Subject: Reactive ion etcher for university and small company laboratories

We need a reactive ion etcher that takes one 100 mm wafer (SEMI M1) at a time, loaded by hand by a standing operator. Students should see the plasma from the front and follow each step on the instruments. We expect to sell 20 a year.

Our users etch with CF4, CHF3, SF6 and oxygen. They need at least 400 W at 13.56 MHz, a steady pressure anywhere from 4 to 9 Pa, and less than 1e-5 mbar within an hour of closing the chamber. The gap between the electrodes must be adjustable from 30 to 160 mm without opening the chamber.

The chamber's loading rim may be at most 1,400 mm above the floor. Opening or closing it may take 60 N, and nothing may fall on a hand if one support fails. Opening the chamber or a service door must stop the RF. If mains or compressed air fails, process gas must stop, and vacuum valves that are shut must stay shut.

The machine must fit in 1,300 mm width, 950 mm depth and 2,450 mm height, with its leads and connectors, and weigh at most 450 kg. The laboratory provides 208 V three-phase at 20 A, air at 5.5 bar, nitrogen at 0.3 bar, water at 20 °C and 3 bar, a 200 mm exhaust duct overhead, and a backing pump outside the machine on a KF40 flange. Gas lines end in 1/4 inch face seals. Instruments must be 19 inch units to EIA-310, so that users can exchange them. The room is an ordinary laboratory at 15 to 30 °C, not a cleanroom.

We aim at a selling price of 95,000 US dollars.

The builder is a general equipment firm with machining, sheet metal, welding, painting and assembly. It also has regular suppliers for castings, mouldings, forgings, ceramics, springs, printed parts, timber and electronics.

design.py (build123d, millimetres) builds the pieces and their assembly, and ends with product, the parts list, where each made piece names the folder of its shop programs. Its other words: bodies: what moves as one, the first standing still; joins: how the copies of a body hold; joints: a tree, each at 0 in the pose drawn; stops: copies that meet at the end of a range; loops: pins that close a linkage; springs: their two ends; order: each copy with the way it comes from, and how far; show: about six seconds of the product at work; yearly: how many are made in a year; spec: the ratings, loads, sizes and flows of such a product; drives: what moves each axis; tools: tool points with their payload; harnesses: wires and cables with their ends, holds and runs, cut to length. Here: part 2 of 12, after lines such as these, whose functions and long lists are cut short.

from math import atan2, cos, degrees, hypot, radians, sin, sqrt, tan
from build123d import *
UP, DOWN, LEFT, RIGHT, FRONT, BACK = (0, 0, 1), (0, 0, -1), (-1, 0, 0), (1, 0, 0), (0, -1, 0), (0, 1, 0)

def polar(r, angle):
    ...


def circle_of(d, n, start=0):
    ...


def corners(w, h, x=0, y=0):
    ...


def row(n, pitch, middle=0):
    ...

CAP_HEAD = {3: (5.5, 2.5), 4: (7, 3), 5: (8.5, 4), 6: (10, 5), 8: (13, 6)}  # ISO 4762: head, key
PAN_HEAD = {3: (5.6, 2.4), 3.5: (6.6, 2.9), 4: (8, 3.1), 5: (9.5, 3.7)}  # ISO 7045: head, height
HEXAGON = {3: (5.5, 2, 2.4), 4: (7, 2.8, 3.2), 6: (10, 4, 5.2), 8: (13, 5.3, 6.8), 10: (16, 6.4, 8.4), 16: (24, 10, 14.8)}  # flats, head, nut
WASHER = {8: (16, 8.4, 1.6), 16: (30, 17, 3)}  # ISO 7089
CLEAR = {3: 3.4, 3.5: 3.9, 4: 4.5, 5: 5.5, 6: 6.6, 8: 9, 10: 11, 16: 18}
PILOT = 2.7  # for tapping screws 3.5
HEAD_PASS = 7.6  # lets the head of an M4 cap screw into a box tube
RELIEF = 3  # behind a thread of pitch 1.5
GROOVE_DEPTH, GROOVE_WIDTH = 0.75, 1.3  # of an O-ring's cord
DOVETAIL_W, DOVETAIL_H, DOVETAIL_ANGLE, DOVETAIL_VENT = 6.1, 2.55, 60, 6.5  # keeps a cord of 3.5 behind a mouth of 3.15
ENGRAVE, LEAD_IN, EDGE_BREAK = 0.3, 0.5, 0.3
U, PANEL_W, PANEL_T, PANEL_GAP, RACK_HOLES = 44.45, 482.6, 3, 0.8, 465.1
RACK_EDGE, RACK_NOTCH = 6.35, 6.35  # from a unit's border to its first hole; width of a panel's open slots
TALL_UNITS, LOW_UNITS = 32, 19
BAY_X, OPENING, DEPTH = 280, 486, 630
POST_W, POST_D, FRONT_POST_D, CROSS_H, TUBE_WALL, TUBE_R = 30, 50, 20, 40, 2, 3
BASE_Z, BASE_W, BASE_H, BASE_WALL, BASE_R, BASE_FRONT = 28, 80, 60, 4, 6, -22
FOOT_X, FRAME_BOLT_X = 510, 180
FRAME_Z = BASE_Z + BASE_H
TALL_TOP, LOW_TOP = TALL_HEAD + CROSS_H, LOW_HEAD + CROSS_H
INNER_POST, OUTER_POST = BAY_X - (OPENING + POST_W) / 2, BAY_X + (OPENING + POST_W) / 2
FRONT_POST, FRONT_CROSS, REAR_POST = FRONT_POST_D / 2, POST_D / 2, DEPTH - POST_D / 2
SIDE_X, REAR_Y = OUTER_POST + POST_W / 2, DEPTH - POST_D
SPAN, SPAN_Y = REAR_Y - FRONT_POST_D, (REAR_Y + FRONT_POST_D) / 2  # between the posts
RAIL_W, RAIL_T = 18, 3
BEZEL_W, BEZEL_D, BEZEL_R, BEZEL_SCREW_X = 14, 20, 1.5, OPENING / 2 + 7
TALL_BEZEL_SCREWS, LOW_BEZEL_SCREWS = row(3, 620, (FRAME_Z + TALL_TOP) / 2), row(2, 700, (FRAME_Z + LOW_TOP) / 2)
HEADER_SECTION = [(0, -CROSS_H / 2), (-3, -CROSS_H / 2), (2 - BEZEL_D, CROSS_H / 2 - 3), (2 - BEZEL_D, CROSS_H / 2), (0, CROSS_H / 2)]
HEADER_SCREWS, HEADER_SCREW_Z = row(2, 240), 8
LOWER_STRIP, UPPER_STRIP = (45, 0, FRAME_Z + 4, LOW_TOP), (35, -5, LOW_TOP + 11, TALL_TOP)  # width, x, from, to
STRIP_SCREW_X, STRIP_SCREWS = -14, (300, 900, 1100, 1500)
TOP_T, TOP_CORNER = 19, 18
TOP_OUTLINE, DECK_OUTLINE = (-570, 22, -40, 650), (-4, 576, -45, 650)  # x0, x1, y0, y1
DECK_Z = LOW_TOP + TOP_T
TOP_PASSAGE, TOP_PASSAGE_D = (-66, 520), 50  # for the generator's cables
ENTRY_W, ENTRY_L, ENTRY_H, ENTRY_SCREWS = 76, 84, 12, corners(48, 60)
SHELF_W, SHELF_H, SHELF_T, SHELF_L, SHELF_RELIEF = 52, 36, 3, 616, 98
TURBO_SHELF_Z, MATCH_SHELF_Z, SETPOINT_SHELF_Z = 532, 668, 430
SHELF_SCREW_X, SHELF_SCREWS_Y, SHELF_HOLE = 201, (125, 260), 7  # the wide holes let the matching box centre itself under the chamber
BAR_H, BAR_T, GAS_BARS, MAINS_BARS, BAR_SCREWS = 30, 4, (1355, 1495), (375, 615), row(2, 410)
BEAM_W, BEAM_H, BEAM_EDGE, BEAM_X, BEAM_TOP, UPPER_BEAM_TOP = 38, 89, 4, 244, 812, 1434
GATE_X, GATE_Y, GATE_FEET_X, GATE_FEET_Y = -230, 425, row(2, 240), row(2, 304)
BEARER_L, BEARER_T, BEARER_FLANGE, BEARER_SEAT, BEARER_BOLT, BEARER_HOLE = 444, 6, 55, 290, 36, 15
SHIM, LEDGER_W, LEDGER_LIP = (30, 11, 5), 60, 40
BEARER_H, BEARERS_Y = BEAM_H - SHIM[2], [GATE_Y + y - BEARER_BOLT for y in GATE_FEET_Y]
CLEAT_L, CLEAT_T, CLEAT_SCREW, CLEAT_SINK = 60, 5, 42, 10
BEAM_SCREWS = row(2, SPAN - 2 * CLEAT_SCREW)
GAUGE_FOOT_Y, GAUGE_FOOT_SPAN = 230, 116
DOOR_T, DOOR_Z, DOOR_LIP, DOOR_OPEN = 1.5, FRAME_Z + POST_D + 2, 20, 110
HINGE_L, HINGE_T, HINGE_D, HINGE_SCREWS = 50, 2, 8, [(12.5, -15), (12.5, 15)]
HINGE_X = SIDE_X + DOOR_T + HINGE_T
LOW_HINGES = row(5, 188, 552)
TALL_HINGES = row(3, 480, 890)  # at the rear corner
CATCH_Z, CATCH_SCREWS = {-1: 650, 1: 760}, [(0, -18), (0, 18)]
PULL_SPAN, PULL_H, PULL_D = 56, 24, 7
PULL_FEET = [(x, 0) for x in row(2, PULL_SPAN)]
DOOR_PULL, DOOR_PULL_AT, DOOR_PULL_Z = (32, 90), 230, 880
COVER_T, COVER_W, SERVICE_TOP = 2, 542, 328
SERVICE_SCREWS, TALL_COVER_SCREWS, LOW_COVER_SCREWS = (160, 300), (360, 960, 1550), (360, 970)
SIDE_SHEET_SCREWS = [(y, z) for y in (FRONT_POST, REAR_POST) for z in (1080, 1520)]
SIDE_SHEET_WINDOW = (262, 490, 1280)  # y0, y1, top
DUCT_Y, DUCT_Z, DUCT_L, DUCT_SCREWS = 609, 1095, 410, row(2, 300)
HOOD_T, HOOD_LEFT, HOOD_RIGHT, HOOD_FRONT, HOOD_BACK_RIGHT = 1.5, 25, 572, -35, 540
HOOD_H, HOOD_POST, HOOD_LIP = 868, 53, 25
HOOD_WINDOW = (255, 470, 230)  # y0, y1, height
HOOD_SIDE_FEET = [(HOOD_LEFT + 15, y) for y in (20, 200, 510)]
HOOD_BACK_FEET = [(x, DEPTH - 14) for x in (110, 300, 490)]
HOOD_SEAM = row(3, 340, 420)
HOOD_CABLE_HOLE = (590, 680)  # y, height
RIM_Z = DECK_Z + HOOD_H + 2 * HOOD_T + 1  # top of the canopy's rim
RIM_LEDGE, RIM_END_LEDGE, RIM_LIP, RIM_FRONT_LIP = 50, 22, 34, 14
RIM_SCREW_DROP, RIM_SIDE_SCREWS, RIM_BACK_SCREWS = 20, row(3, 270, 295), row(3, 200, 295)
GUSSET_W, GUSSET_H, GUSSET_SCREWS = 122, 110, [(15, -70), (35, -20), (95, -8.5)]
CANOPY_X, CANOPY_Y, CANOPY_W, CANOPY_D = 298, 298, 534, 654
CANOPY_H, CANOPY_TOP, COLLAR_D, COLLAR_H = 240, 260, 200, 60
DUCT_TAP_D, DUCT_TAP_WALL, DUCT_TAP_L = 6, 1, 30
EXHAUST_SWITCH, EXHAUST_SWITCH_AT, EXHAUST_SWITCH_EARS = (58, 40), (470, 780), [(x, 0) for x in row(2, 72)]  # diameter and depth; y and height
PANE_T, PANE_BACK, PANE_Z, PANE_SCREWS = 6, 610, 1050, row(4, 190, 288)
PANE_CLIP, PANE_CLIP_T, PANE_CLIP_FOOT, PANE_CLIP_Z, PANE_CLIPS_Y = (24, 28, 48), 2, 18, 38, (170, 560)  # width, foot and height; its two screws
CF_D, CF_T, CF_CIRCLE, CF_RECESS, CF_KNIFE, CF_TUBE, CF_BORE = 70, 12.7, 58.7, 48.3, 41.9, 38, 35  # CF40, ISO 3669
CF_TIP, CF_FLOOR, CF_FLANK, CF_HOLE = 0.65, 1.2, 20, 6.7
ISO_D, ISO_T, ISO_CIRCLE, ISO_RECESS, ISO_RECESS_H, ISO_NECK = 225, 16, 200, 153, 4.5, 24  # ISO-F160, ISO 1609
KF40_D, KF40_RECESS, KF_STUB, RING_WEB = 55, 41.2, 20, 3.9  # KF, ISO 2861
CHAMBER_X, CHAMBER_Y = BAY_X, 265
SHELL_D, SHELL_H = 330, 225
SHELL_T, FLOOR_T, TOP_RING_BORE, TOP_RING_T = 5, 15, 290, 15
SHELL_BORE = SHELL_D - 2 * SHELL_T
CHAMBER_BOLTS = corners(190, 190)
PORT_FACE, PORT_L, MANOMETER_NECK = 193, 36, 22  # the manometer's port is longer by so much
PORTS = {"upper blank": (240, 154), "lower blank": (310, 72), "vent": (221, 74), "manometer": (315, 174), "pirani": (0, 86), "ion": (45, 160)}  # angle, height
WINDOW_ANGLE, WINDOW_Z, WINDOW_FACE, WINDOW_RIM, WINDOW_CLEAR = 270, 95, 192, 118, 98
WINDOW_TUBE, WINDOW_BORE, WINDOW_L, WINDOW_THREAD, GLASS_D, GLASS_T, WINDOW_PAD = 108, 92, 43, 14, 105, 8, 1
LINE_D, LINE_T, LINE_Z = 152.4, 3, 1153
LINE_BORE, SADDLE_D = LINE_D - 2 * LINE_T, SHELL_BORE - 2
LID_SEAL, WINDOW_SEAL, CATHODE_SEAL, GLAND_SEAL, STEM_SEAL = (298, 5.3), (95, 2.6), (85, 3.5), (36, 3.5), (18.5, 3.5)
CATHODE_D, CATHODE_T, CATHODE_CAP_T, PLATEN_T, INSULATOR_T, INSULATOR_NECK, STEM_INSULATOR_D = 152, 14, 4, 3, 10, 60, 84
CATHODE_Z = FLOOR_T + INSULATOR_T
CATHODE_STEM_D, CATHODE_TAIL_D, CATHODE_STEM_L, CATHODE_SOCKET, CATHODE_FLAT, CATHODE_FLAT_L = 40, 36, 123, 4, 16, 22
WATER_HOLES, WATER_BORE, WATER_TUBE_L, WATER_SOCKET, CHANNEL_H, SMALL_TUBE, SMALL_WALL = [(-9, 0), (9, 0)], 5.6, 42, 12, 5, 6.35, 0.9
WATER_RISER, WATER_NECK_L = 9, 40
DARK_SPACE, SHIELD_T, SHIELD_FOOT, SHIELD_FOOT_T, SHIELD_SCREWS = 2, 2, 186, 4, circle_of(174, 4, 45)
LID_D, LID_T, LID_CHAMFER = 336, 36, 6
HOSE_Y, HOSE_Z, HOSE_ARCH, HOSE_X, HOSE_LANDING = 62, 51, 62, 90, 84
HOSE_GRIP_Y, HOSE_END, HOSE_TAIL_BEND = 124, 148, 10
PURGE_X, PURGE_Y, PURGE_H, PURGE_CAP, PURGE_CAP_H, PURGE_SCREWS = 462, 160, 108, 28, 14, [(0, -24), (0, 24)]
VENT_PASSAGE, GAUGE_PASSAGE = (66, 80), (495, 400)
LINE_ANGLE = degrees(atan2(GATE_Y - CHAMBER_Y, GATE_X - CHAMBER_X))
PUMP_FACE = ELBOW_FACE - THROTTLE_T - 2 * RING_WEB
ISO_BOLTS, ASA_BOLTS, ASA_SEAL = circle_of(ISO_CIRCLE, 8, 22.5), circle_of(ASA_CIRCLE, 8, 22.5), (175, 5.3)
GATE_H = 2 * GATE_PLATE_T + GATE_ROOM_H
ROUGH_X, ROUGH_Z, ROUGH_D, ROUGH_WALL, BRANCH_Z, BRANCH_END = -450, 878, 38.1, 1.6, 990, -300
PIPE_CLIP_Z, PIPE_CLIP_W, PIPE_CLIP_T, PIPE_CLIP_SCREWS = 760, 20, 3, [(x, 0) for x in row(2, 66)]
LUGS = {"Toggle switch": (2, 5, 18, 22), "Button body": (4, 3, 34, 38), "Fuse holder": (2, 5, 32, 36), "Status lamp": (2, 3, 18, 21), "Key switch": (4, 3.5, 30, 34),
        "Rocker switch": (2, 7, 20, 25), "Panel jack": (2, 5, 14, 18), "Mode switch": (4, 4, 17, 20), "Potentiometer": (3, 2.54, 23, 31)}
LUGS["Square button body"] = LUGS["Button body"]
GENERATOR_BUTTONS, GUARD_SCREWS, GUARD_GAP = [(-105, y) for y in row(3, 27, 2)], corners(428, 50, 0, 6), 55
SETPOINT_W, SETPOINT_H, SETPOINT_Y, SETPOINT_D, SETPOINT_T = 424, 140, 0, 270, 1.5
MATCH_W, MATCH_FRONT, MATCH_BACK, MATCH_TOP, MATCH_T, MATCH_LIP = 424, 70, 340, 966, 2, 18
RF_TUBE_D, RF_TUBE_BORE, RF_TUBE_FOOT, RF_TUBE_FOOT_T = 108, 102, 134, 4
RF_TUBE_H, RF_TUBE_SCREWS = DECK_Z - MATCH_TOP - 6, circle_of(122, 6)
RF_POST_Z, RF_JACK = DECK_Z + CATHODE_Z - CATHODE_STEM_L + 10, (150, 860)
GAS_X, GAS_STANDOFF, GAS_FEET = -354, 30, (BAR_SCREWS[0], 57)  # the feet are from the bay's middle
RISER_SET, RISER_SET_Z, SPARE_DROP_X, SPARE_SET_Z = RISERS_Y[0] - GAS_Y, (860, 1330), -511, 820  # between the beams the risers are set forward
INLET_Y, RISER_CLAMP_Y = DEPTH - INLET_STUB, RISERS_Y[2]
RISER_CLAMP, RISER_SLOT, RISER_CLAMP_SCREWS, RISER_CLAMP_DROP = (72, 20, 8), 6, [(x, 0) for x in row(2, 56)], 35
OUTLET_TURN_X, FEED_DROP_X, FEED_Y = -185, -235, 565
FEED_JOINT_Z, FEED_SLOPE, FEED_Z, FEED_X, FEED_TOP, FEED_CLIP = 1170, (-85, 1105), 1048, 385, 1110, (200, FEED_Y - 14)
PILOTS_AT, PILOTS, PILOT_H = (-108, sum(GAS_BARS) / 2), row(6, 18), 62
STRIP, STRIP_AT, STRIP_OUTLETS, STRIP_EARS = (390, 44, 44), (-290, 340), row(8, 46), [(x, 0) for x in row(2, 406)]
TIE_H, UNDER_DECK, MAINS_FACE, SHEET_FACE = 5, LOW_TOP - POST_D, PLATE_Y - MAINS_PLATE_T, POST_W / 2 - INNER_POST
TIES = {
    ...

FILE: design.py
    "vacuum deck": ("Deck-1", (80, 470, DECK_Z), UP, RIGHT),
    "vacuum lid": ("Lid-1", (160, 355, DECK_Z + SHELL_H + LID_T), UP, BACK),
    "water beam": ("Ledger-2", (-62, 340, BEAM_TOP - BEAM_H - CLEAT_T), DOWN, (0.6, 0.8, 0)),
    "water": ("Side member-5", (INNER_POST, 520, FRAME_Z + POST_D), UP, RIGHT),
    "valves left": ("Gate seat plate-1", (-250, 200, BEAM_TOP + GATE_H), UP, RIGHT),
    "valves right": ("Gate seat plate-1", (-125, 162, BEAM_TOP + GATE_H), UP, RIGHT),
    "valves low": ("Side sheet-1", (SHEET_FACE, 145, 1100), LEFT, UP),
    "valves high": ("Side sheet-1", (SHEET_FACE, 240, 1445), LEFT, BACK),
    "valves rear": ("Side sheet-1", (SHEET_FACE, 450, 1460), LEFT, BACK),
    "purge beam": ("Inner beam-1", (BEAM_X - BAY_X + BEAM_W / 2, 155, 770), RIGHT, UP),
    "purge shelf": ("Shelf angle-2", (-INNER_POST - POST_W / 2, 155, TURBO_SHELF_Z - 20), RIGHT, UP),
    "purge across": ("Base tube-1", (300, BASE_FRONT + BASE_W, BASE_Z + BASE_H / 2), BACK, RIGHT),
    "purge under": ("Base tie-3", (SIDE_X - BASE_W / 2, 100, BASE_Z), DOWN, RIGHT),
    "purge low": ("Side member-5", (INNER_POST, 150, FRAME_Z + POST_D), UP, RIGHT),
    "purge base": ("Low hinge post-1", (SIDE_X, FRONT_POST, 105), RIGHT, (0, -0.7, 0.7)),
    **{f"purge edge {k}": ("Low bezel-2", (OUTER_POST - 1, -BEZEL_D / 2, (LOW_HINGES[k - 1] + LOW_HINGES[k]) / 2), RIGHT, UP) for k in range(1, 5)},
    "purge deck": ("Deck-1", (564, 5, DECK_Z), UP, FRONT),
    "setpoint supply": ("Setpoint chassis-1", (245, 170, SETPOINT_SHELF_Z + SETPOINT_T), UP, BACK),
    "setpoint beam": ("Inner beam-1", (BEAM_X - BAY_X + BEAM_W / 2, 120, 770), RIGHT, UP),
    "setpoint low": ("Side sheet-1", (SHEET_FACE, 105, 1100), LEFT, UP),
    "setpoint high": ("Side sheet-1", (SHEET_FACE, 250, 1400), LEFT, BACK),
    "bias front": ("Match front-1", (190, MATCH_FRONT, 820), FRONT, RIGHT),
    **{f"timer {name}": ("RF panel-1", (x, PANEL_T, 850), BACK, RIGHT) for name, x in (("left", 150), ("middle", 290), ("right", 425))},
    "guard left": ("Meter guard-1", (215, PANEL_T + GUARD_GAP, 596), FRONT, RIGHT),
    "guard right": ("Meter guard-1", (410, PANEL_T + GUARD_GAP, 596), FRONT, RIGHT),
    "control beam": ("Inner beam-1", (BEAM_X - BAY_X + BEAM_W / 2, 85, 770), RIGHT, UP),
    "control low": ("Side sheet-1", (SHEET_FACE, 65, 1100), LEFT, UP),
    "control middle": ("Side sheet-1", (SHEET_FACE, 65, 1380), LEFT, UP),
    "control high": ("Side sheet-1", (SHEET_FACE, 340, 1500), LEFT, BACK),
}

# Screwed cord grips of the power riser and the lid's hose, listed like the tie mounts
GRIP_BORE, GRIP_T, GRIP_W, GRIP_TAB_T, GRIP_OFF, GRIP_SCREW = 17.5, 2.3, 12.7, 1.6, 9, [(0, 17)]
GRIPS = {
    "riser entry": ("Low rear post-1", (INNER_POST + 4, REAR_Y, 372), FRONT, (-0.7, 0, 0.7)),
    "riser foot": ("Low rear post-1", (INNER_POST - GRIP_OFF, REAR_Y, 510), FRONT, DOWN),
    "riser low": ("Low rear post-1", (INNER_POST - GRIP_OFF, REAR_Y, 830), FRONT, DOWN),
    "riser middle": ("Tall rear post-1", (-INNER_POST - GRIP_OFF, REAR_Y, 1130), FRONT, DOWN),
    "riser high": ("Tall rear post-1", (-INNER_POST - GRIP_OFF, REAR_Y, 1430), FRONT, DOWN),
    "lid hose": ("Lid-1", (CHAMBER_X + HOSE_X, CHAMBER_Y + HOSE_GRIP_Y, DECK_Z + SHELL_H + LID_T), UP, BACK),
}


# ---------------------------------------------------------------- Features

ADD, CUT = Mode.ADD, Mode.SUBTRACT
MIDDLE = [(0, 0)]


def facing(point, way=UP, x_dir=None):
    """The plane through point that looks along way; on an upright plane y points up."""
    return Plane(origin=point, x_dir=x_dir or ((1, 0, 0) if way[2] else (-way[1], way[0], 0)), z_dir=way)


def block(x0, x1, y0, y1, z0, z1, mode=ADD):
    with Locations((x0, y0, z0)):
        Box(x1 - x0, y1 - y0, z1 - z0, align=Align.MIN, mode=mode)


def pad(w, h, z0, z1, r=0, spots=MIDDLE, on=Plane.XY, mode=ADD):
    """Rectangles with corner radius r, extruded from z0 to z1."""
    with BuildSketch(on.offset(z0)) as outline:
        with Locations(*spots):
            RectangleRounded(w, h, r) if r else Rectangle(w, h)
    extrude(outline.sketch, z1 - z0, dir=on.z_dir, mode=mode)


def boss(d, z0, z1, spots=MIDDLE, on=Plane.XY, mode=ADD):
    with Locations(*[on.location * Pos(x, y, (z0 + z1) / 2) for x, y in spots]):
        Cylinder(d / 2, z1 - z0, mode=mode)


def drill(d, z0, z1, spots=MIDDLE, on=Plane.XY):
    boss(d, z0, z1, spots, on, CUT)


def hexagon(flats, z0, z1, mode=ADD):
    with BuildSketch(Plane.XY.offset(z0)) as outline:
        RegularPolygon(flats / 2, 6, major_radius=False)
    extrude(outline.sketch, z1 - z0, mode=mode)


def prism(points, z0, z1, r=0, on=Plane.XY, mode=ADD):
    with BuildSketch(on.offset(z0)) as outline:
        Polygon(*points, align=None)
        if r:
            fillet(outline.vertices(), r)
    extrude(outline.sketch, z1 - z0, dir=on.z_dir, mode=mode)


def turned(profile, mode=ADD):
    """A profile of (diameter, z), revolved about z."""
    with BuildSketch(Plane.XZ) as section:
        Polygon(*[(d / 2, z) for d, z in profile], align=None)
    revolve(section.sketch, Axis.Z, mode=mode)


def seal_groove(ring, z, into):
    """A face groove for an O-ring (bore, cord), from the face at z upward (1) or downward (-1)."""
    bore, cord = ring
    outer, floor = bore + 2 * GROOVE_WIDTH * cord, z + into * GROOVE_DEPTH * cord
    turned([(bore, z), (outer, z), (outer, floor), (bore, floor)], CUT)


def dovetail_groove(ring, z, into):
    """A face groove that keeps the ring of a moving seal; the hole that lets the cutter in vents it."""
    middle, floor, mouth = sum(ring), z + into * DOVETAIL_H, DOVETAIL_W - 2 * DOVETAIL_H / tan(radians(DOVETAIL_ANGLE))
    turned([(middle - mouth, z), (middle + mouth, z), (middle + DOVETAIL_W, floor), (middle - DOVETAIL_W, floor)], CUT)
    drill(DOVETAIL_VENT, *sorted((z, floor)), [(middle / 2, 0)])


def ticks(r0, r1, angles, z, centre=(0, 0), width=0.5):
    """Radial marks, engraved in the face at z."""
    pad(r1 - r0, width, z - ENGRAVE, z, spots=[Pos(*centre) * Rot(0, 0, a) * Pos((r0 + r1) / 2, 0) for a in angles], mode=CUT)


def lugs(name):
    n, pitch, root, tip = LUGS[name]
    pad(0.6, 2, -tip, -root, spots=[(x, 0) for x in row(n, pitch)])


def lip(start, end, height, t):
    """A flange folded up, inner radius t, from an edge of a sheet that lies on z = 0 to the left of start -> end."""
    along = Vector(*end) - Vector(*start)
    across = Plane(origin=start, x_dir=(along.Y, -along.X, 0), z_dir=-along)
    with BuildSketch(across) as section:
        with BuildLine():
            RadiusArc((0, 0), (2 * t, 2 * t), -2 * t)
            Polyline((2 * t, 2 * t), (2 * t, height), (t, height), (t, 2 * t))
            RadiusArc((t, 2 * t), (0, t), t)
            Line((0, t), (0, 0))
        make_face()
    extrude(section.sketch, along.length, dir=along.normalized())


def brushed(sheet, edge, t, outside_only=False, slots=False):
    """The sheet with the cut edges of its outline and its flanges broken. With no edge, it is as it leaves the laser or the brake."""
    bends = [face for face in sheet.faces().filter_by(GeomType.CYLINDER) if any(rim.length > 2 * t for rim in face.edges().filter_by(GeomType.LINE))]
    folded = {corner for bend in bends for corner in bend.vertices()}
    flats = sheet.faces().filter_by(GeomType.PLANE).filter_by(lambda face: face.area > t * face.outer_wire().length).sort_by(Axis.Z)
    outlines = [face.outer_wire() for face in (flats[-1:] if outside_only else flats)] + list(flats[-1].inner_wires() if slots else [])
    cut = [rim for outline in outlines for rim in outline.edges() if not rim.is_closed and folded.isdisjoint(rim.vertices())]
    return sheet.chamfer(edge, None, cut) if edge else sheet


def tray(x0, x1, y0, y1, t, left=(), right=(), bottom=(), top=()):
    """A sheet with these outside sizes and flanges folded up; each side lists its flanges as (height, from, to)."""
    x0, x1, y0, y1 = x0 + 2 * t * bool(left), x1 - 2 * t * bool(right), y0 + 2 * t * bool(bottom), y1 - 2 * t * bool(top)
    block(x0, x1, y0, y1, 0, t)
    for height, a, b in bottom:
        lip((a, y0), (b, y0), height, t)
    for height, a, b in right:
        lip((x1, a), (x1, b), height, t)
    for height, a, b in top:
        lip((b, y1), (a, y1), height, t)
    for height, a, b in left:
        lip((x0, b), (x0, a), height, t)


def bent(points, d, radius, wall=0):
    """Rod or tube along straight runs between the points, with bends of one radius."""
    with BuildLine() as path:
        FilletPolyline(*points, radius=radius)
    with BuildSketch(Plane(origin=points[0], z_dir=Vector(points[1]) - Vector(points[0]))) as section:
        Circle(d / 2)
        if wall:
            Circle(d / 2 - wall, mode=CUT)
    sweep(section.sketch, path.wire())


def sleeve(outer, bore, length):
    with BuildPart() as part:
        boss(outer, 0, length)
        drill(bore, 0, length)
    return part.part


def slab(w, h, t, r=0):
    with BuildPart() as part:
        pad(w, h, 0, t, r)
    return part.part


# ---------------------------------------------------------------- Standard parts


def shank(d, length):
    return [(d, 0), (d, 0.12 * d - length), (0.76 * d, -length), (0, -length)]


def make_cap_screw(d, length):
    head, key = CAP_HEAD[d]
    with BuildPart() as screw:
        turned([(0, d), (0.9 * head, d), (head, 0.9 * d), (head, 0), *shank(d, length)])
        hexagon(key, 0.45 * d, d, CUT)
    return screw.part


def make_pan_screw(d, length, pointed=False):
    head, high = PAN_HEAD[d]
    with BuildPart() as screw:
        tail = [(d, 0), (d, 0.8 * d - length), (0.2 * d, -length), (0, -length)] if pointed else shank(d, length)
        turned([(0, high), (0.6 * head, high), (head, 0.45 * high), (head, 0), *tail])
        pad(0.5 * head, 0.12 * head, 0.45 * high, high, spots=[Rot(0, 0, 0), Rot(0, 0, 90)], mode=CUT)
    return screw.part


def make_hexagon_bolt(d, length):
    flats, high, _ = HEXAGON[d]
    with BuildPart() as bolt:
        turned([(0, 0), *shank(d, length)])
        hexagon(flats, 0, high)
    return bolt.part


def make_wood_screw(d, length):
    with BuildPart() as screw:
        turned([(0, 0), (2 * d, 0), (d, -d / 2), (d, 1.2 * d - length), (0.08 * d, -length), (0, -length)])
    return screw.part


def make_set_screw(d, length):
    with BuildPart() as screw:
        turned([(0, 0), *shank(d, length)])
        hexagon(d / 2, -0.4 * d, 0, CUT)
    return screw.part


def make_nut(d, flats=None, high=None):
    with BuildPart() as nut:
        hexagon(flats or HEXAGON[d][0], 0, high or HEXAGON[d][2])
        drill(d, 0, high or HEXAGON[d][2])
    return nut.part


def make_washer(d):
    return sleeve(*WASHER[d])


def make_dowel(d, length):
    with BuildPart() as pin:
        boss(d, 0, length)
        chamfer(pin.edges().filter_by(GeomType.CIRCLE), d / 10)
    return pin.part


def make_o_ring(bore, cord):
    with BuildPart() as ring:
        Torus((bore + cord) / 2, cord / 2)
    return ring.part


# ---------------------------------------------------------------- Base, frames and covers


def box_tube(w, h, length, wall=TUBE_WALL, r=TUBE_R, on=Plane.XY):
    pad(w, h, -length / 2, length / 2, r, on=on)
    pad(w - 2 * wall, h - 2 * wall, -length / 2, length / 2, r - wall, on=on, mode=CUT)


def make_base_tube():
    bolt_y = FRONT_CROSS - BASE_FRONT - BASE_W / 2
    with BuildPart() as tube:
        box_tube(BASE_W, BASE_H, 2 * SIDE_X, BASE_WALL, BASE_R, Plane.YZ)
        drill(6, 0, BASE_H, [(bay + x, bolt_y) for bay in (-BAY_X, BAY_X) for x in row(2, 2 * FRAME_BOLT_X)])
        drill(10, -BASE_H, 0, [(x, 0) for x in row(2, 2 * FOOT_X)])
    return tube.part


def make_base_tie():
    with BuildPart() as tube:
        box_tube(BASE_W, BASE_H, DEPTH - 2 * (BASE_FRONT + BASE_W), BASE_WALL, BASE_R, Plane.XZ)
        drill(4, -BASE_H, 0)  # vent
    return tube.part


def make_base_plug():
    w, h = BASE_W - 2 * BASE_WALL, BASE_H - 2 * BASE_WALL
    with BuildPart() as plug:
        pad(BASE_W, BASE_H, 0, 3, BASE_R)
        pad(w, h, -14, 0, BASE_WALL / 2)
        pad(w - 5, h - 5, -14, 0, mode=CUT)
    return plug.part


def make_levelling_foot():
    with BuildPart() as foot:
        turned([(0, 0), (50, 0), (50, 4), (22, 11), (10, 11), (10, 66), (0, 66)])
        hexagon(14, 11, 16)
    return foot.part


def post_holes():
    """Every hole in a post: the point on its face, the way out, diameter and depth."""
    holes = [((x, y, z), way, d, TUBE_WALL) for x, z in trim_screws() for y, way, d in ((0, FRONT, CLEAR[4]), (FRONT_POST_D, BACK, HEAD_PASS))]
    holes += [((x, DEPTH, z), BACK, 4, TUBE_WALL) for x, z in rear_screws(SERVICE_SCREWS + TALL_COVER_SCREWS, SERVICE_SCREWS + LOW_COVER_SCREWS)]
    for side, heights, hinge_y, catch_y, way in ((-1, TALL_HINGES, DEPTH, FRONT_POST_D, BACK), (1, LOW_HINGES, 0, REAR_Y, FRONT)):
        holes += [((side * (HINGE_X - x), hinge_y, z + dz), way, 4, TUBE_WALL) for z in heights for x, dz in HINGE_SCREWS]
        holes += [((side * OUTER_POST, catch_y, CATCH_Z[side] + dz), way, 4, TUBE_WALL) for _, dz in CATCH_SCREWS]
    holes += [((POST_W / 2 - INNER_POST, y, z), RIGHT, 4, TUBE_WALL) for y, z in SIDE_SHEET_SCREWS]
    holes += [((POST_W / 2 - OUTER_POST, DUCT_Y, DUCT_Z + z), RIGHT, 4, TUBE_WALL) for z in DUCT_SCREWS]
    holes += [(facing(*place).from_local_coords(GRIP_SCREW[0]), FRONT, 4, TUBE_WALL) for _, *place in GRIPS.values()]
    return holes


def trim_screws():
    spots = [(bay + side * BEZEL_SCREW_X, z) for bay, heights in ((-BAY_X, TALL_BEZEL_SCREWS), (BAY_X, LOW_BEZEL_SCREWS)) for side in (-1, 1) for z in heights]
    return spots + [(STRIP_SCREW_X, z) for z in STRIP_SCREWS]


def rear_screws(tall, low):
    return [(side * x, z) for side, heights in ((-1, tall), (1, low)) for x in (INNER_POST, OUTER_POST) for z in heights]


def post_middle(x, y):
    return Vector(x, y, (FRAME_Z + (TALL_TOP if x < 0 else LOW_TOP)) / 2)


def post(x, y):
    middle = post_middle(x, y)
    with BuildPart() as tube:
        box_tube(POST_W, FRONT_POST_D if y == FRONT_POST else POST_D, 2 * (middle.Z - FRAME_Z))
        for point, way, d, depth in post_holes():
            spot = Vector(point) - middle
            if abs(spot.X) <= POST_W / 2 and abs(spot.Y) <= POST_D / 2:
                drill(d, -depth, 0, on=facing(spot, way))
    return tube.part


def make_tall_hinge_post():
    return post(-OUTER_POST, REAR_POST)


def make_tall_front_post():
    return post(-INNER_POST, FRONT_POST)


def make_tall_catch_post():
    return post(-OUTER_POST, FRONT_POST)


def make_tall_rear_post():
    return post(-INNER_POST, REAR_POST)


def make_low_front_post():
    return post(INNER_POST, FRONT_POST)


def make_low_hinge_post():
    return post(OUTER_POST, FRONT_POST)


def make_low_rear_post():
    return post(INNER_POST, REAR_POST)


def make_low_catch_post():
    return post(OUTER_POST, REAR_POST)


def make_cross_member():
    with BuildPart() as tube:
        box_tube(POST_D, CROSS_H, OPENING, on=Plane.YZ)
        bolts = [(x, 0) for x in row(2, 2 * FRAME_BOLT_X)]
        drill(CLEAR[6], 0, CROSS_H, bolts)
        drill(14, -CROSS_H, 0, bolts)  # passes the screw's head
        for d, start in ((CLEAR[4], 0), (HEAD_PASS, -POST_D)):
            drill(d, start, start + POST_D, [(x, HEADER_SCREW_Z) for x in HEADER_SCREWS], Plane.XZ)
    return tube.part


def make_side_member():
    with BuildPart() as tube:
        box_tube(POST_W, POST_D, SPAN, on=Plane.XZ)
        drill(4, -POST_D, 0)  # vent
    return tube.part


def rack_rail(units):
    hole_x = RACK_HOLES / 2 - (OPENING - RAIL_W) / 2
    with BuildPart() as rail:
        pad(RAIL_W, units * U - 2, -RAIL_T / 2, RAIL_T / 2)
        drill(5, -RAIL_T, RAIL_T, [(hole_x, y) for unit in row(units, U) for y in row(3, U / 2 - RACK_EDGE, unit)])
    return rail.part


def make_tall_rail():
    return rack_rail(TALL_UNITS)


def make_low_rail():
    return rack_rail(LOW_UNITS)


def make_shelf_angle():
    """Its upright leg lies on z = 0; the shelf is folded up at y = 0."""
    with BuildPart() as angle:
        tray(-SHELF_L / 2, SHELF_L / 2, -SHELF_H, 0, SHELF_T, top=[(SHELF_W, SHELF_RELIEF - SHELF_L / 2, SHELF_L / 2 - SHELF_RELIEF)])
        drill(SHELF_HOLE, 0, SHELF_T, [(side * (y - DEPTH / 2), OPENING / 2 - SHELF_SCREW_X) for y in SHELF_SCREWS_Y for side in (-1, 1)], Plane.XZ)
    return angle.part


def make_plate_bar():
    with BuildPart() as bar:
        pad(OPENING, BAR_H, -BAR_T, 0)
        drill(5, -BAR_T, 0, [(x, 0) for x in (*BAR_SCREWS, GAS_FEET[1])])
        drill(CLEAR[4], -BAR_T, 0, [(PILOTS_AT[0] + BAY_X, 0)])
    return bar.part


def make_beam_cleat():
    with BuildPart() as cleat:
        block(-BEAM_W / 2, BEAM_W / 2, -CLEAT_SCREW, CLEAT_L - CLEAT_SCREW, 0, CLEAT_T)
        turned([(0, 0), (CLEAT_SINK, 0), (CLEAR[5], (CLEAT_SINK - CLEAR[5]) / 2), (CLEAR[5], CLEAT_T), (0, CLEAT_T)], CUT)
    return cleat.part


def make_ledger():
    """An angle from post to post, seen from below: a side beam and the ends of both bearers lie on z = 0."""
    with BuildPart() as angle:
        prism([(0, 0), (LEDGER_W, 0), (LEDGER_W, CLEAT_T), (CLEAT_T, CLEAT_T), (CLEAT_T, LEDGER_LIP), (0, LEDGER_LIP)], -SPAN / 2, SPAN / 2, on=Plane.YZ)
        with Locations(*[(x, BEAM_W / 2, CLEAT_T) for x in BEAM_SCREWS]):
            CounterSinkHole(CLEAR[5] / 2, CLEAT_SINK / 2, CLEAT_T, 90)
    return angle.part


def make_gate_bearer():
    """Seen from behind; its seat is folded up at y = 0. The pair takes a rotor crash, 2.6 kN m, into the steel frame, and the pump passes between them."""
    seat = -GATE_X - BAY_X
    with BuildPart() as bearer:
        tray(-BEARER_L / 2, BEARER_L / 2, -BEARER_H, 0, BEARER_T, top=[(BEARER_FLANGE, seat - BEARER_SEAT / 2, seat + BEARER_SEAT / 2)])
        drill(BEARER_HOLE, 0, BEARER_T, [(seat + x, BEARER_BOLT) for x in GATE_FEET_X], Plane.XZ)
        drill(6, 0, BEARER_T, around([(-ROUGH_X - BAY_X, PIPE_CLIP_Z - BEAM_TOP + SHIM[2])], PIPE_CLIP_SCREWS))
    return bearer.part


def trim_bar(width, z0, z1, screws, screw_x=0):
    with BuildPart() as bar:
        pad(width, BEZEL_D, 0, z1 - z0, BEZEL_R)
        drill(4, -14, 0, [(-screw_x, z - z0) for z in screws if z0 < z < z1], facing((0, BEZEL_D / 2, 0), BACK))
    return bar.part


def make_tall_bezel():
    return trim_bar(BEZEL_W, FRAME_Z, TALL_TOP, TALL_BEZEL_SCREWS)


def make_low_bezel():
    return trim_bar(BEZEL_W, FRAME_Z, LOW_TOP, LOW_BEZEL_SCREWS)


def make_lower_centre_strip():
    return trim_bar(LOWER_STRIP[0], *LOWER_STRIP[2:], STRIP_SCREWS, STRIP_SCREW_X - LOWER_STRIP[1])


def make_upper_centre_strip():
    return trim_bar(UPPER_STRIP[0], *UPPER_STRIP[2:], STRIP_SCREWS, STRIP_SCREW_X - UPPER_STRIP[1])


def make_header_trim():
    with BuildPart() as trim:
        prism(HEADER_SECTION, 0.5 - OPENING / 2, OPENING / 2 - 0.5, on=Plane.YZ)
        drill(4, 0, 10.5, [(x, HEADER_SCREW_Z) for x in HEADER_SCREWS], Plane.XZ)
    return trim.part


def top_screws(bay):
    return corners(2 * FRAME_BOLT_X, REAR_POST - FRONT_CROSS, bay, DEPTH / 2)


def worktop(x0, x1, y0, y1, bay):
    c = TOP_CORNER
    prism([(x0 + c, y0), (x1 - c, y0), (x1, y0 + c), (x1, y1 - c), (x1 - c, y1), (x0 + c, y1), (x0, y1 - c), (x0, y0 + c)], 0, TOP_T)
    drill(6, 0, 15.5, top_screws(bay))


def make_tall_top():
    with BuildPart() as top:
        worktop(*TOP_OUTLINE, -BAY_X)
        drill(TOP_PASSAGE_D, 0, TOP_T, [TOP_PASSAGE])
        drill(4, 0, 14, around([STRIP_AT], STRIP_EARS))
        drill(4, TOP_T - 14, TOP_T, around([TOP_PASSAGE], ENTRY_SCREWS))
    return top.part


def make_deck():
    with BuildPart() as deck:
        worktop(*DECK_OUTLINE, BAY_X)
        pad(UPPER_STRIP[0] + 4, BEZEL_D + 4, 0, TOP_T, 4, [(UPPER_STRIP[1], -BEZEL_D / 2)], mode=CUT)
        drill(RF_TUBE_FOOT + 4, 0, TOP_T, [(CHAMBER_X, CHAMBER_Y)])
        drill(CLEAR[8] + 2, 0, TOP_T, [(CHAMBER_X + x, CHAMBER_Y + y) for x, y in CHAMBER_BOLTS])  # room to set the pump port true
        drill(4, TOP_T - 14, TOP_T, [*HOOD_SIDE_FEET, *HOOD_BACK_FEET, *[(PURGE_X + x, PURGE_Y + y) for x, y in PURGE_SCREWS], FEED_CLIP])
        drill(4, TOP_T - 14, TOP_T, [(HOOD_RIGHT - PANE_CLIP_FOOT, y) for y in PANE_CLIPS_Y])
        drill(18, 0, TOP_T, [VENT_PASSAGE])
        drill(44, 0, TOP_T, [GAUGE_PASSAGE])
    return deck.part


def make_pine_beam():
    """All three have the same pilot holes: for ledger or cleats, for either riser clamp, and for the set-point meter."""
    with BuildPart() as beam:
        pad(BEAM_W, SPAN - 1, -BEAM_H / 2, BEAM_H / 2)
        fillet(beam.edges().filter_by(Axis.Y), BEAM_EDGE)
        drill(3, -BEAM_H / 2, 36 - BEAM_H / 2, [(0, y) for y in BEAM_SCREWS])
        drill(3, -BEAM_W / 2, 33 - BEAM_W / 2, around([(RISER_CLAMP_Y - forward - SPAN_Y, BEAM_H / 2 - RISER_CLAMP_DROP) for forward in (0, RISER_SET)], RISER_CLAMP_SCREWS), Plane.YZ)
        drill(3, BEAM_H / 2 - 36, BEAM_H / 2, [(0, y - SPAN_Y) for y in row(2, GAUGE_FOOT_SPAN, GAUGE_FOOT_Y)])
    return beam.part


def side_door(top):
    """Seen from inside, with the hinges at the right; y = 0 is its lower edge."""
    fold = [(DOOR_LIP, POST_D + 10 - DEPTH / 2, DEPTH / 2 - POST_D - 10)]
    with BuildPart() as door:
        tray(4 - DEPTH / 2, DEPTH / 2 - 4, 0, top - POST_D - 2 - DOOR_Z, DOOR_T, bottom=fold, top=fold)
        pad(DOOR_PULL[0] + 0.2, DOOR_PULL[1] + 0.2, 0, DOOR_T, 3, [(-DOOR_PULL_AT, DOOR_PULL_Z - DOOR_Z)], mode=CUT)
    return door.part


def make_tall_door(edge=EDGE_BREAK):
    return brushed(side_door(TALL_TOP), edge, DOOR_T)


def make_low_door(edge=EDGE_BREAK):
    return brushed(side_door(LOW_TOP), edge, DOOR_T)


def make_door_pull():
    w, h = DOOR_PULL
    with BuildPart() as pull:
        pad(w + 10, h + 10, 0, 2, 6)
        pad(w, h, -16, 0, 3)
        prism([(-h / 2 - 0.6, -DOOR_T), (-h / 2, -8), (h / 2, -8), (h / 2 + 0.6, -DOOR_T)], -6, 6, on=Plane.YZ)
        pad(w - 3, h - 3, -14.5, 2, 1.5, mode=CUT)
    return pull.part


def make_hinge_frame_leaf():
    half = HINGE_L / 2
    with BuildPart() as leaf:
        boss(HINGE_D, -half, half)
        block(0, 19, 0, HINGE_T, -half, half)
        pad(HINGE_T, 9, -half, half, spots=[Rot(0, 0, DOOR_OPEN) * Pos(-HINGE_T / 2, 4.5)])  # stop
        drill(HINGE_D + 0.4, -10.05, 10.05)
        boss(4, -half, half)
        drill(CLEAR[4], -HINGE_T, 0, HINGE_SCREWS, Plane.XZ)
    return leaf.part


def make_hinge_door_leaf():
    half = HINGE_L / 2
    with BuildPart() as leaf:
        block(0, HINGE_T, 0, 26, -half, half)
        drill(HINGE_D + 0.4, -half, half)
        boss(HINGE_D, -10, 10)
        block(0, HINGE_T, 0, 6, -10, 10)
        drill(4.1, -half, half)
    return leaf.part


def make_door_catch():
    with BuildPart() as catch:
        pad(POST_W, 50, 0, 14, 2)
        drill(CLEAR[4], 0, 14, CATCH_SCREWS)
    return catch.part


def bow(span, height):
    return [(-span / 2, 0, 0), (-span / 2, 0, height), (span / 2, 0, height), (span / 2, 0, 0)]


def make_bow_handle():
    with BuildPart() as handle:
        bent(bow(PULL_SPAN, PULL_H), PULL_D, 8)
        drill(4, 0, 9, PULL_FEET)
    return handle.part


def rear_sheet(z0, z1, screws):
    """Seen from behind; y = 0 is its lower edge."""
    pad(COVER_W, z1 - z0, 0, COVER_T, 3, [(0, (z1 - z0) / 2)])
    drill(CLEAR[5], 0, COVER_T, [(x, z - z0) for x in row(2, OUTER_POST - INNER_POST) for z in screws])

def vent_slots(y):
    pad(90, 6, 0, COVER_T, 2.9, [(x, v) for x in row(4, 110) for v in row(5, 16, y)], mode=CUT)


def make_tall_rear_cover(edge=EDGE_BREAK):
    with BuildPart() as cover:
        rear_sheet(SERVICE_TOP + 2, TALL_TOP - 2, TALL_COVER_SCREWS)
        vent_slots(100)
        vent_slots(1150)
        pad(32, HINGE_L + 4, 0, COVER_T, 2, [(COVER_W / 2, z - SERVICE_TOP - 2) for z in TALL_HINGES], mode=CUT)
        drill(KF40_D + 6, 0, COVER_T, [(-BAY_X - ROUGH_X, ROUGH_Z - SERVICE_TOP - 2)])
    return brushed(cover.part, edge, COVER_T, slots=True)


def make_low_rear_cover(edge=EDGE_BREAK):
    with BuildPart() as cover:
        rear_sheet(SERVICE_TOP + 2, LOW_TOP - 2, LOW_COVER_SCREWS)
        vent_slots(560)
    return brushed(cover.part, edge, COVER_T, slots=True)


def make_side_sheet(edge=EDGE_BREAK):
    y0, y1, top = SIDE_SHEET_WINDOW
    with BuildPart() as sheet:
        block(4, DEPTH - 4, 1, TALL_TOP - DECK_Z - 2, 0, COVER_T)
        pad(y1 - y0, 2 * (top - DECK_Z), 0, COVER_T, 10, [((y0 + y1) / 2, 0)], mode=CUT)
        pad(14, 2 * (FEED_Z - DECK_Z) + 14, 0, COVER_T, 6, [(FEED_Y, 0)], mode=CUT)
        drill(CLEAR[4], 0, COVER_T, [(y, z - DECK_Z) for y, z in SIDE_SHEET_SCREWS])
    return brushed(sheet.part, edge, COVER_T)


def make_wiring_duct():
    with BuildPart() as duct:
        pad(40, DUCT_L, 0, 30)
        pad(37, DUCT_L, 1.5, 30, mode=CUT)
        pad(40, 8, 8, 30, spots=[(0, y) for y in row(16, 25)], mode=CUT)
        drill(CLEAR[4], 0, 2, [(0, y) for y in DUCT_SCREWS])
    return duct.part


# ---------------------------------------------------------------- Exhaust hood


def make_hood_side(edge=EDGE_BREAK):
    """Seen from inside: x runs to the rear, y up from the deck."""
    y0, y1, high = HOOD_WINDOW
    top = RIM_Z - DECK_Z
    with BuildPart() as wall:
        tray(HOOD_FRONT, DEPTH, 0, HOOD_H, HOOD_T, left=[(HOOD_POST, 2 * HOOD_T, HOOD_H)], right=[(HOOD_LIP, 2 * HOOD_T, HOOD_H)],
             bottom=[(HOOD_LIP, HOOD_FRONT + 10, y0 - 10), (HOOD_LIP, y1 + 10, FEED_Y - 17)])
        pad(y1 - y0, 2 * high, 0, HOOD_T, 6, [((y0 + y1) / 2, 0)], mode=CUT)
        pad(14, 2 * (FEED_Z - DECK_Z) + 14, 0, HOOD_T, 6, [(FEED_Y, 0)], mode=CUT)
        drill(10, 0, HOOD_T, [HOOD_CABLE_HOLE])
        drill(PILOT, 0, HOOD_T, around([EXHAUST_SWITCH_AT], EXHAUST_SWITCH_EARS))
        drill(PILOT, 0, HOOD_T, [(y, top - RIM_SCREW_DROP) for y in RIM_SIDE_SCREWS])
        drill(CLEAR[4], -HOOD_T, 0, [(y, x - HOOD_LEFT) for x, y in HOOD_SIDE_FEET], Plane.XZ)
        drill(PILOT, DEPTH - HOOD_T, DEPTH, [(z, 15) for z in HOOD_SEAM], Plane.YZ)
        drill(PILOT, HOOD_FRONT, HOOD_FRONT + HOOD_T, [(top + z, x) for x, z in GUSSET_SCREWS[:2]], Plane.YZ)
    return brushed(wall.part, edge, HOOD_T)


def make_hood_back(edge=EDGE_BREAK):
    with BuildPart() as wall:
        tray(HOOD_LEFT, HOOD_BACK_RIGHT, 0, HOOD_H, HOOD_T, right=[(HOOD_LIP, 2 * HOOD_T, HOOD_H)], bottom=[(HOOD_LIP, HOOD_LEFT + HOOD_LIP + 10, HOOD_BACK_RIGHT - 10)])
        drill(CLEAR[3.5], 0, HOOD_T, [(HOOD_LEFT + 15, z) for z in HOOD_SEAM])
        drill(PILOT, 0, HOOD_T, [(x, RIM_Z - DECK_Z - RIM_SCREW_DROP) for x in RIM_BACK_SCREWS])
        drill(CLEAR[4], -HOOD_T, 0, [(x, DEPTH + HOOD_T - y) for x, y in HOOD_BACK_FEET], Plane.XZ)
    return brushed(wall.part, edge, HOOD_T)


def make_canopy_rim(edge=EDGE_BREAK):
    """Seen from below: y runs to the front."""
    x0, x1, y0, y1 = HOOD_LEFT - HOOD_T, HOOD_RIGHT, -DEPTH - 2 * HOOD_T, -HOOD_FRONT
    side = [(RIM_LIP, y0 + 5, y1 - 5)]
    with BuildPart() as rim:
        tray(x0, x1, y0, y1, HOOD_T, left=side, right=side, bottom=[(RIM_LIP, x0 + 5, x1 - 5)], top=[(RIM_FRONT_LIP, HOOD_LEFT + HOOD_POST + 2, x1 - 5)])
        pad(x1 - x0 - 2 * RIM_LEDGE, y1 - y0 - 2 * RIM_END_LEDGE, 0, HOOD_T, 5, [((x0 + x1) / 2, (y0 + y1) / 2)], mode=CUT)
        drill(CLEAR[3.5], x0, x0 + HOOD_T, [(-y, RIM_SCREW_DROP) for y in RIM_SIDE_SCREWS], Plane.YZ)
        drill(CLEAR[4], x1 - HOOD_T, x1, [(-y, RIM_SCREW_DROP) for y in PANE_SCREWS], Plane.YZ)
        drill(CLEAR[3.5], -y0 - HOOD_T, -y0, [(x, RIM_SCREW_DROP) for x in RIM_BACK_SCREWS], Plane.XZ)
        drill(PILOT, -y1, HOOD_T - y1, [(HOOD_LEFT + x, -z) for x, z in GUSSET_SCREWS[2:]], Plane.XZ)
    return brushed(rim.part, edge, HOOD_T)


def canopy_face(width, across):
    slant = hypot((across - CANOPY_TOP) / 2, CANOPY_H)
    with BuildPart() as face:
        prism([(-width / 2, 0), (width / 2, 0), (CANOPY_TOP / 2, slant), (-CANOPY_TOP / 2, slant)], 0, HOOD_T)
    return face.part


def make_canopy_side(edge=EDGE_BREAK):
    return brushed(canopy_face(CANOPY_D, CANOPY_W), edge, HOOD_T, outside_only=True)


def make_canopy_end(edge=EDGE_BREAK):
    return brushed(canopy_face(CANOPY_W, CANOPY_D), edge, HOOD_T, outside_only=True)


def make_canopy_top(edge=EDGE_BREAK):
    with BuildPart() as top:
        pad(CANOPY_TOP, CANOPY_TOP, 0, HOOD_T)
        drill(COLLAR_D - 2 * HOOD_T, 0, HOOD_T)
    return brushed(top.part, edge, HOOD_T, outside_only=True)


def make_duct_collar():
    with BuildPart() as collar:
        add(sleeve(COLLAR_D, COLLAR_D - 2 * HOOD_T, COLLAR_H))
        drill(DUCT_TAP_D + 0.1, 0, COLLAR_D, on=duct_tap_seat())
    return collar.part


def duct_tap_seat():
    return radial(135, COLLAR_H / 2, COLLAR_D / 2 - 2 * HOOD_T)


def make_duct_tap():
    return sleeve(DUCT_TAP_D, DUCT_TAP_D - 2 * DUCT_TAP_WALL, DUCT_TAP_L)


def make_exhaust_switch():
    """Its hose port looks along y, and its terminal box the other way."""
    d, depth = EXHAUST_SWITCH
    with BuildPart() as switch:
        turned([(0, 0), (d, 0), (d, depth - 3), (d - 6, depth), (0, depth)])
        pad(d + 26, 16, 0, 2, 4)
        block(-20, 20, -d / 2 - 6, 0, 6, depth - 6)
        block(-6, 6, 0, d / 2 + 6, 14, 26)
        drill(CLEAR[3.5], 0, 2, EXHAUST_SWITCH_EARS)
    return switch.part


def make_hood_gusset():
    with BuildPart() as gusset:
        prism([(0, 0), (0, -GUSSET_H), (GUSSET_W, -3), (GUSSET_W, 0)], 0, HOOD_T, 1)
        drill(CLEAR[3.5], 0, HOOD_T, GUSSET_SCREWS)
    return gusset.part


def make_hood_pane():
    with BuildPart() as pane:
        pad(PANE_BACK - HOOD_FRONT, RIM_Z - 3 - PANE_Z, 0, PANE_T, 4, [((PANE_BACK + HOOD_FRONT) / 2, (RIM_Z - 3 - PANE_Z) / 2)])
        drill(5, 0, PANE_T, [(y, RIM_Z - RIM_SCREW_DROP - PANE_Z) for y in PANE_SCREWS])
        drill(5.5, 0, PANE_T, [(y, DECK_Z + PANE_CLIP_Z - PANE_Z) for y in PANE_CLIPS_Y])  # room to grow
    return pane.part


def make_pane_clip():
    """Holds the pane's lower edge to the deck; the pane lies on x = 0."""
    w, foot, high = PANE_CLIP
    with BuildPart() as clip:
        tray(-foot, 0, -w / 2, w / 2, PANE_CLIP_T, right=[(high, -w / 2, w / 2)])
        drill(CLEAR[4], 0, PANE_CLIP_T, [(-PANE_CLIP_FOOT, 0)])
        drill(CLEAR[4], -PANE_CLIP_T, 0, [(0, PANE_CLIP_Z)], Plane.YZ)
    return clip.part


def make_grommet(bore, t, hole=10, lip=2):
    rim = hole + 2 * lip
    with BuildPart() as grommet:
        turned([(bore, -2), (rim - 1, -2), (rim, 0), (hole, 0), (hole, t), (rim, t), (rim - 1, t + 2), (bore, t + 2)])
    return grommet.part


# ---------------------------------------------------------------- Chamber and cathode


def cf_flange(hole, turn=0):
    """A solid CF40 flange; its sealing face lies on z = 0 and looks down."""
    wall_depth = CF_TIP + (CF_RECESS - CF_KNIFE) / 2 * tan(radians(CF_FLANK))
    turned([(0, CF_FLOOR), (CF_KNIFE - 0.5, CF_FLOOR), (CF_KNIFE, CF_TIP), (CF_RECESS, wall_depth), (CF_RECESS, 0), (CF_D, 0), (CF_D, CF_T - 1), (CF_D - 2, CF_T), (0, CF_T)])
    drill(hole, 0, CF_T, circle_of(CF_CIRCLE, 6, 30 + turn))


def radial(angle, z, r=0):
    return facing((*polar(r, angle), z), (*polar(1, angle), 0))


def make_chamber_shell():
    with BuildPart() as shell:
        add(Rot(0, 0, 115) * sleeve(SHELL_D, SHELL_BORE, SHELL_H))
        for angle, z in PORTS.values():
            drill(CF_TUBE + 0.1, 0, SHELL_D, on=radial(angle, z))
        drill(WINDOW_TUBE + 0.1, 0, SHELL_D, on=radial(WINDOW_ANGLE, WINDOW_Z))
        drill(LINE_D + 0.1, 0, SHELL_D, on=radial(LINE_ANGLE, LINE_Z - DECK_Z))
    return shell.part


def make_chamber_floor():
    with BuildPart() as floor:
        boss(SHELL_BORE - 0.1, 0, FLOOR_T)
        drill(INSULATOR_NECK + 0.4, 0, FLOOR_T)
        seal_groove(CATHODE_SEAL, FLOOR_T, -1)
        drill(8, 0, FLOOR_T - 1.8, CHAMBER_BOLTS)
        drill(4, FLOOR_T - 10, FLOOR_T, SHIELD_SCREWS)
        drill(4, 0, 10, RF_TUBE_SCREWS)
    return floor.part


def make_chamber_top_ring():
    with BuildPart() as ring:
        add(sleeve(SHELL_BORE - 0.1, TOP_RING_BORE, TOP_RING_T))
        seal_groove(LID_SEAL, TOP_RING_T, -1)
    return ring.part


def cf_port(length):
    with BuildPart() as port:
        cf_flange(6)
        boss(CF_TUBE, CF_T, length)
        drill(CF_BORE, 0, length)
    return port.part


def make_side_port():
    return cf_port(PORT_L)


def make_manometer_port():
    return cf_port(PORT_L + MANOMETER_NECK)


def make_port_blank():
    with BuildPart() as blank:
        cf_flange(CF_HOLE)
    return blank.part


def make_copper_gasket():
    half = [(37, 1), (CF_KNIFE - 0.32, 1), (CF_KNIFE, 0.65), (CF_KNIFE + 1.93, 1), (CF_RECESS - 0.15, 1)]  # as bitten
    with BuildPart() as gasket:
        turned(half + [(d, -z) for d, z in reversed(half)])
    return gasket.part


def make_window_port():
    with BuildPart() as port:
        turned([(WINDOW_BORE, 0), (WINDOW_TUBE - 2, 0), (WINDOW_TUBE, -1), (WINDOW_TUBE, -WINDOW_L), (WINDOW_BORE, -WINDOW_L)])
        seal_groove(WINDOW_SEAL, 0, -1)
    return port.part


def make_window_glass():
    with BuildPart() as glass:
        boss(GLASS_D, 0, GLASS_T)
    return glass.part


def make_window_pad():
    return sleeve(GLASS_D, WINDOW_CLEAR, WINDOW_PAD)


def make_window_ring():
    seat = GLASS_T + WINDOW_PAD
    with BuildPart() as ring:
        turned([(WINDOW_TUBE + 0.5, 0), (WINDOW_TUBE, 0), (WINDOW_TUBE, -WINDOW_THREAD), (WINDOW_RIM, -WINDOW_THREAD), (WINDOW_RIM, seat + 2), (WINDOW_RIM - 4, seat + 4),
                (WINDOW_CLEAR + 4, seat + 4), (WINDOW_CLEAR, seat + 2), (WINDOW_CLEAR, seat), (GLASS_D + 0.6, seat), (GLASS_D + 0.6, RELIEF), (WINDOW_TUBE + 0.5, RELIEF)])
    return ring.part


def make_pump_port():
    """From the chamber's axis outward along z."""
    with BuildPart() as tube:
        add(sleeve(LINE_D, LINE_BORE, PUMP_FACE - ISO_NECK))
        drill(SADDLE_D, -LINE_D, LINE_D, on=Plane.XZ)
    return tube.part


def make_line_flange():
    with BuildPart() as flange:
        turned([(LINE_BORE, ISO_RECESS_H), (ISO_RECESS, ISO_RECESS_H), (ISO_RECESS, 0), (ISO_D, 0), (ISO_D, ISO_T), (LINE_D, ISO_T), (LINE_D, ISO_NECK), (LINE_BORE, ISO_NECK)])
        drill(CLEAR[10], 0, ISO_T, ISO_BOLTS)
    return flange.part


def make_cathode_insulator():
    with BuildPart() as insulator:
        boss(CATHODE_D, 0, INSULATOR_T)
        boss(INSULATOR_NECK, 0.5 - FLOOR_T, 0)
        drill(CATHODE_STEM_D + 0.4, -FLOOR_T, INSULATOR_T)
    return insulator.part


def make_cathode():
    with BuildPart() as cathode:
        boss(CATHODE_D, 0, CATHODE_T)
        seal_groove(CATHODE_SEAL, 0, 1)
        drill(CATHODE_STEM_D + 0.1, 0, CATHODE_SOCKET)
        with BuildSketch(Plane.XY.offset(CATHODE_T)) as channel:
            Circle(62)
            Circle(42, mode=CUT)
            with Locations((0, 50)):
                Rectangle(8, 40, mode=CUT)
            with Locations(*[(x, 23) for x, _ in WATER_HOLES]):
                Rectangle(10, 56)
            fillet([v for v in channel.vertices() if abs(v.X) < 15], 3.5)
        extrude(amount=-CHANNEL_H, mode=CUT)
        drill(WATER_BORE, 0, CATHODE_T, WATER_HOLES)
    return cathode.part


def make_cathode_cap():
    with BuildPart() as cap:
        boss(CATHODE_D, 0, CATHODE_CAP_T)
    return cap.part


def make_cathode_stem():
    with BuildPart() as stem:
        turned([(0, CATHODE_SOCKET), (CATHODE_STEM_D, CATHODE_SOCKET), (CATHODE_STEM_D, -50), (CATHODE_TAIL_D, -52), (CATHODE_TAIL_D, -CATHODE_STEM_L), (0, -CATHODE_STEM_L)])
        drill(WATER_BORE, -CATHODE_STEM_L, CATHODE_SOCKET, WATER_HOLES)
        drill(WATER_RISER, WATER_NECK_L - CATHODE_STEM_L, CATHODE_SOCKET, WATER_HOLES)
        drill(SMALL_TUBE + 0.05, -CATHODE_STEM_L, WATER_SOCKET - CATHODE_STEM_L, WATER_HOLES)
        block(-20, 20, -20, -CATHODE_FLAT, -CATHODE_STEM_L, CATHODE_FLAT_L - CATHODE_STEM_L, CUT)
        drill(6, 0, CATHODE_FLAT, [(0, RF_POST_Z - DECK_Z - CATHODE_Z)], Plane.XZ)
    return stem.part
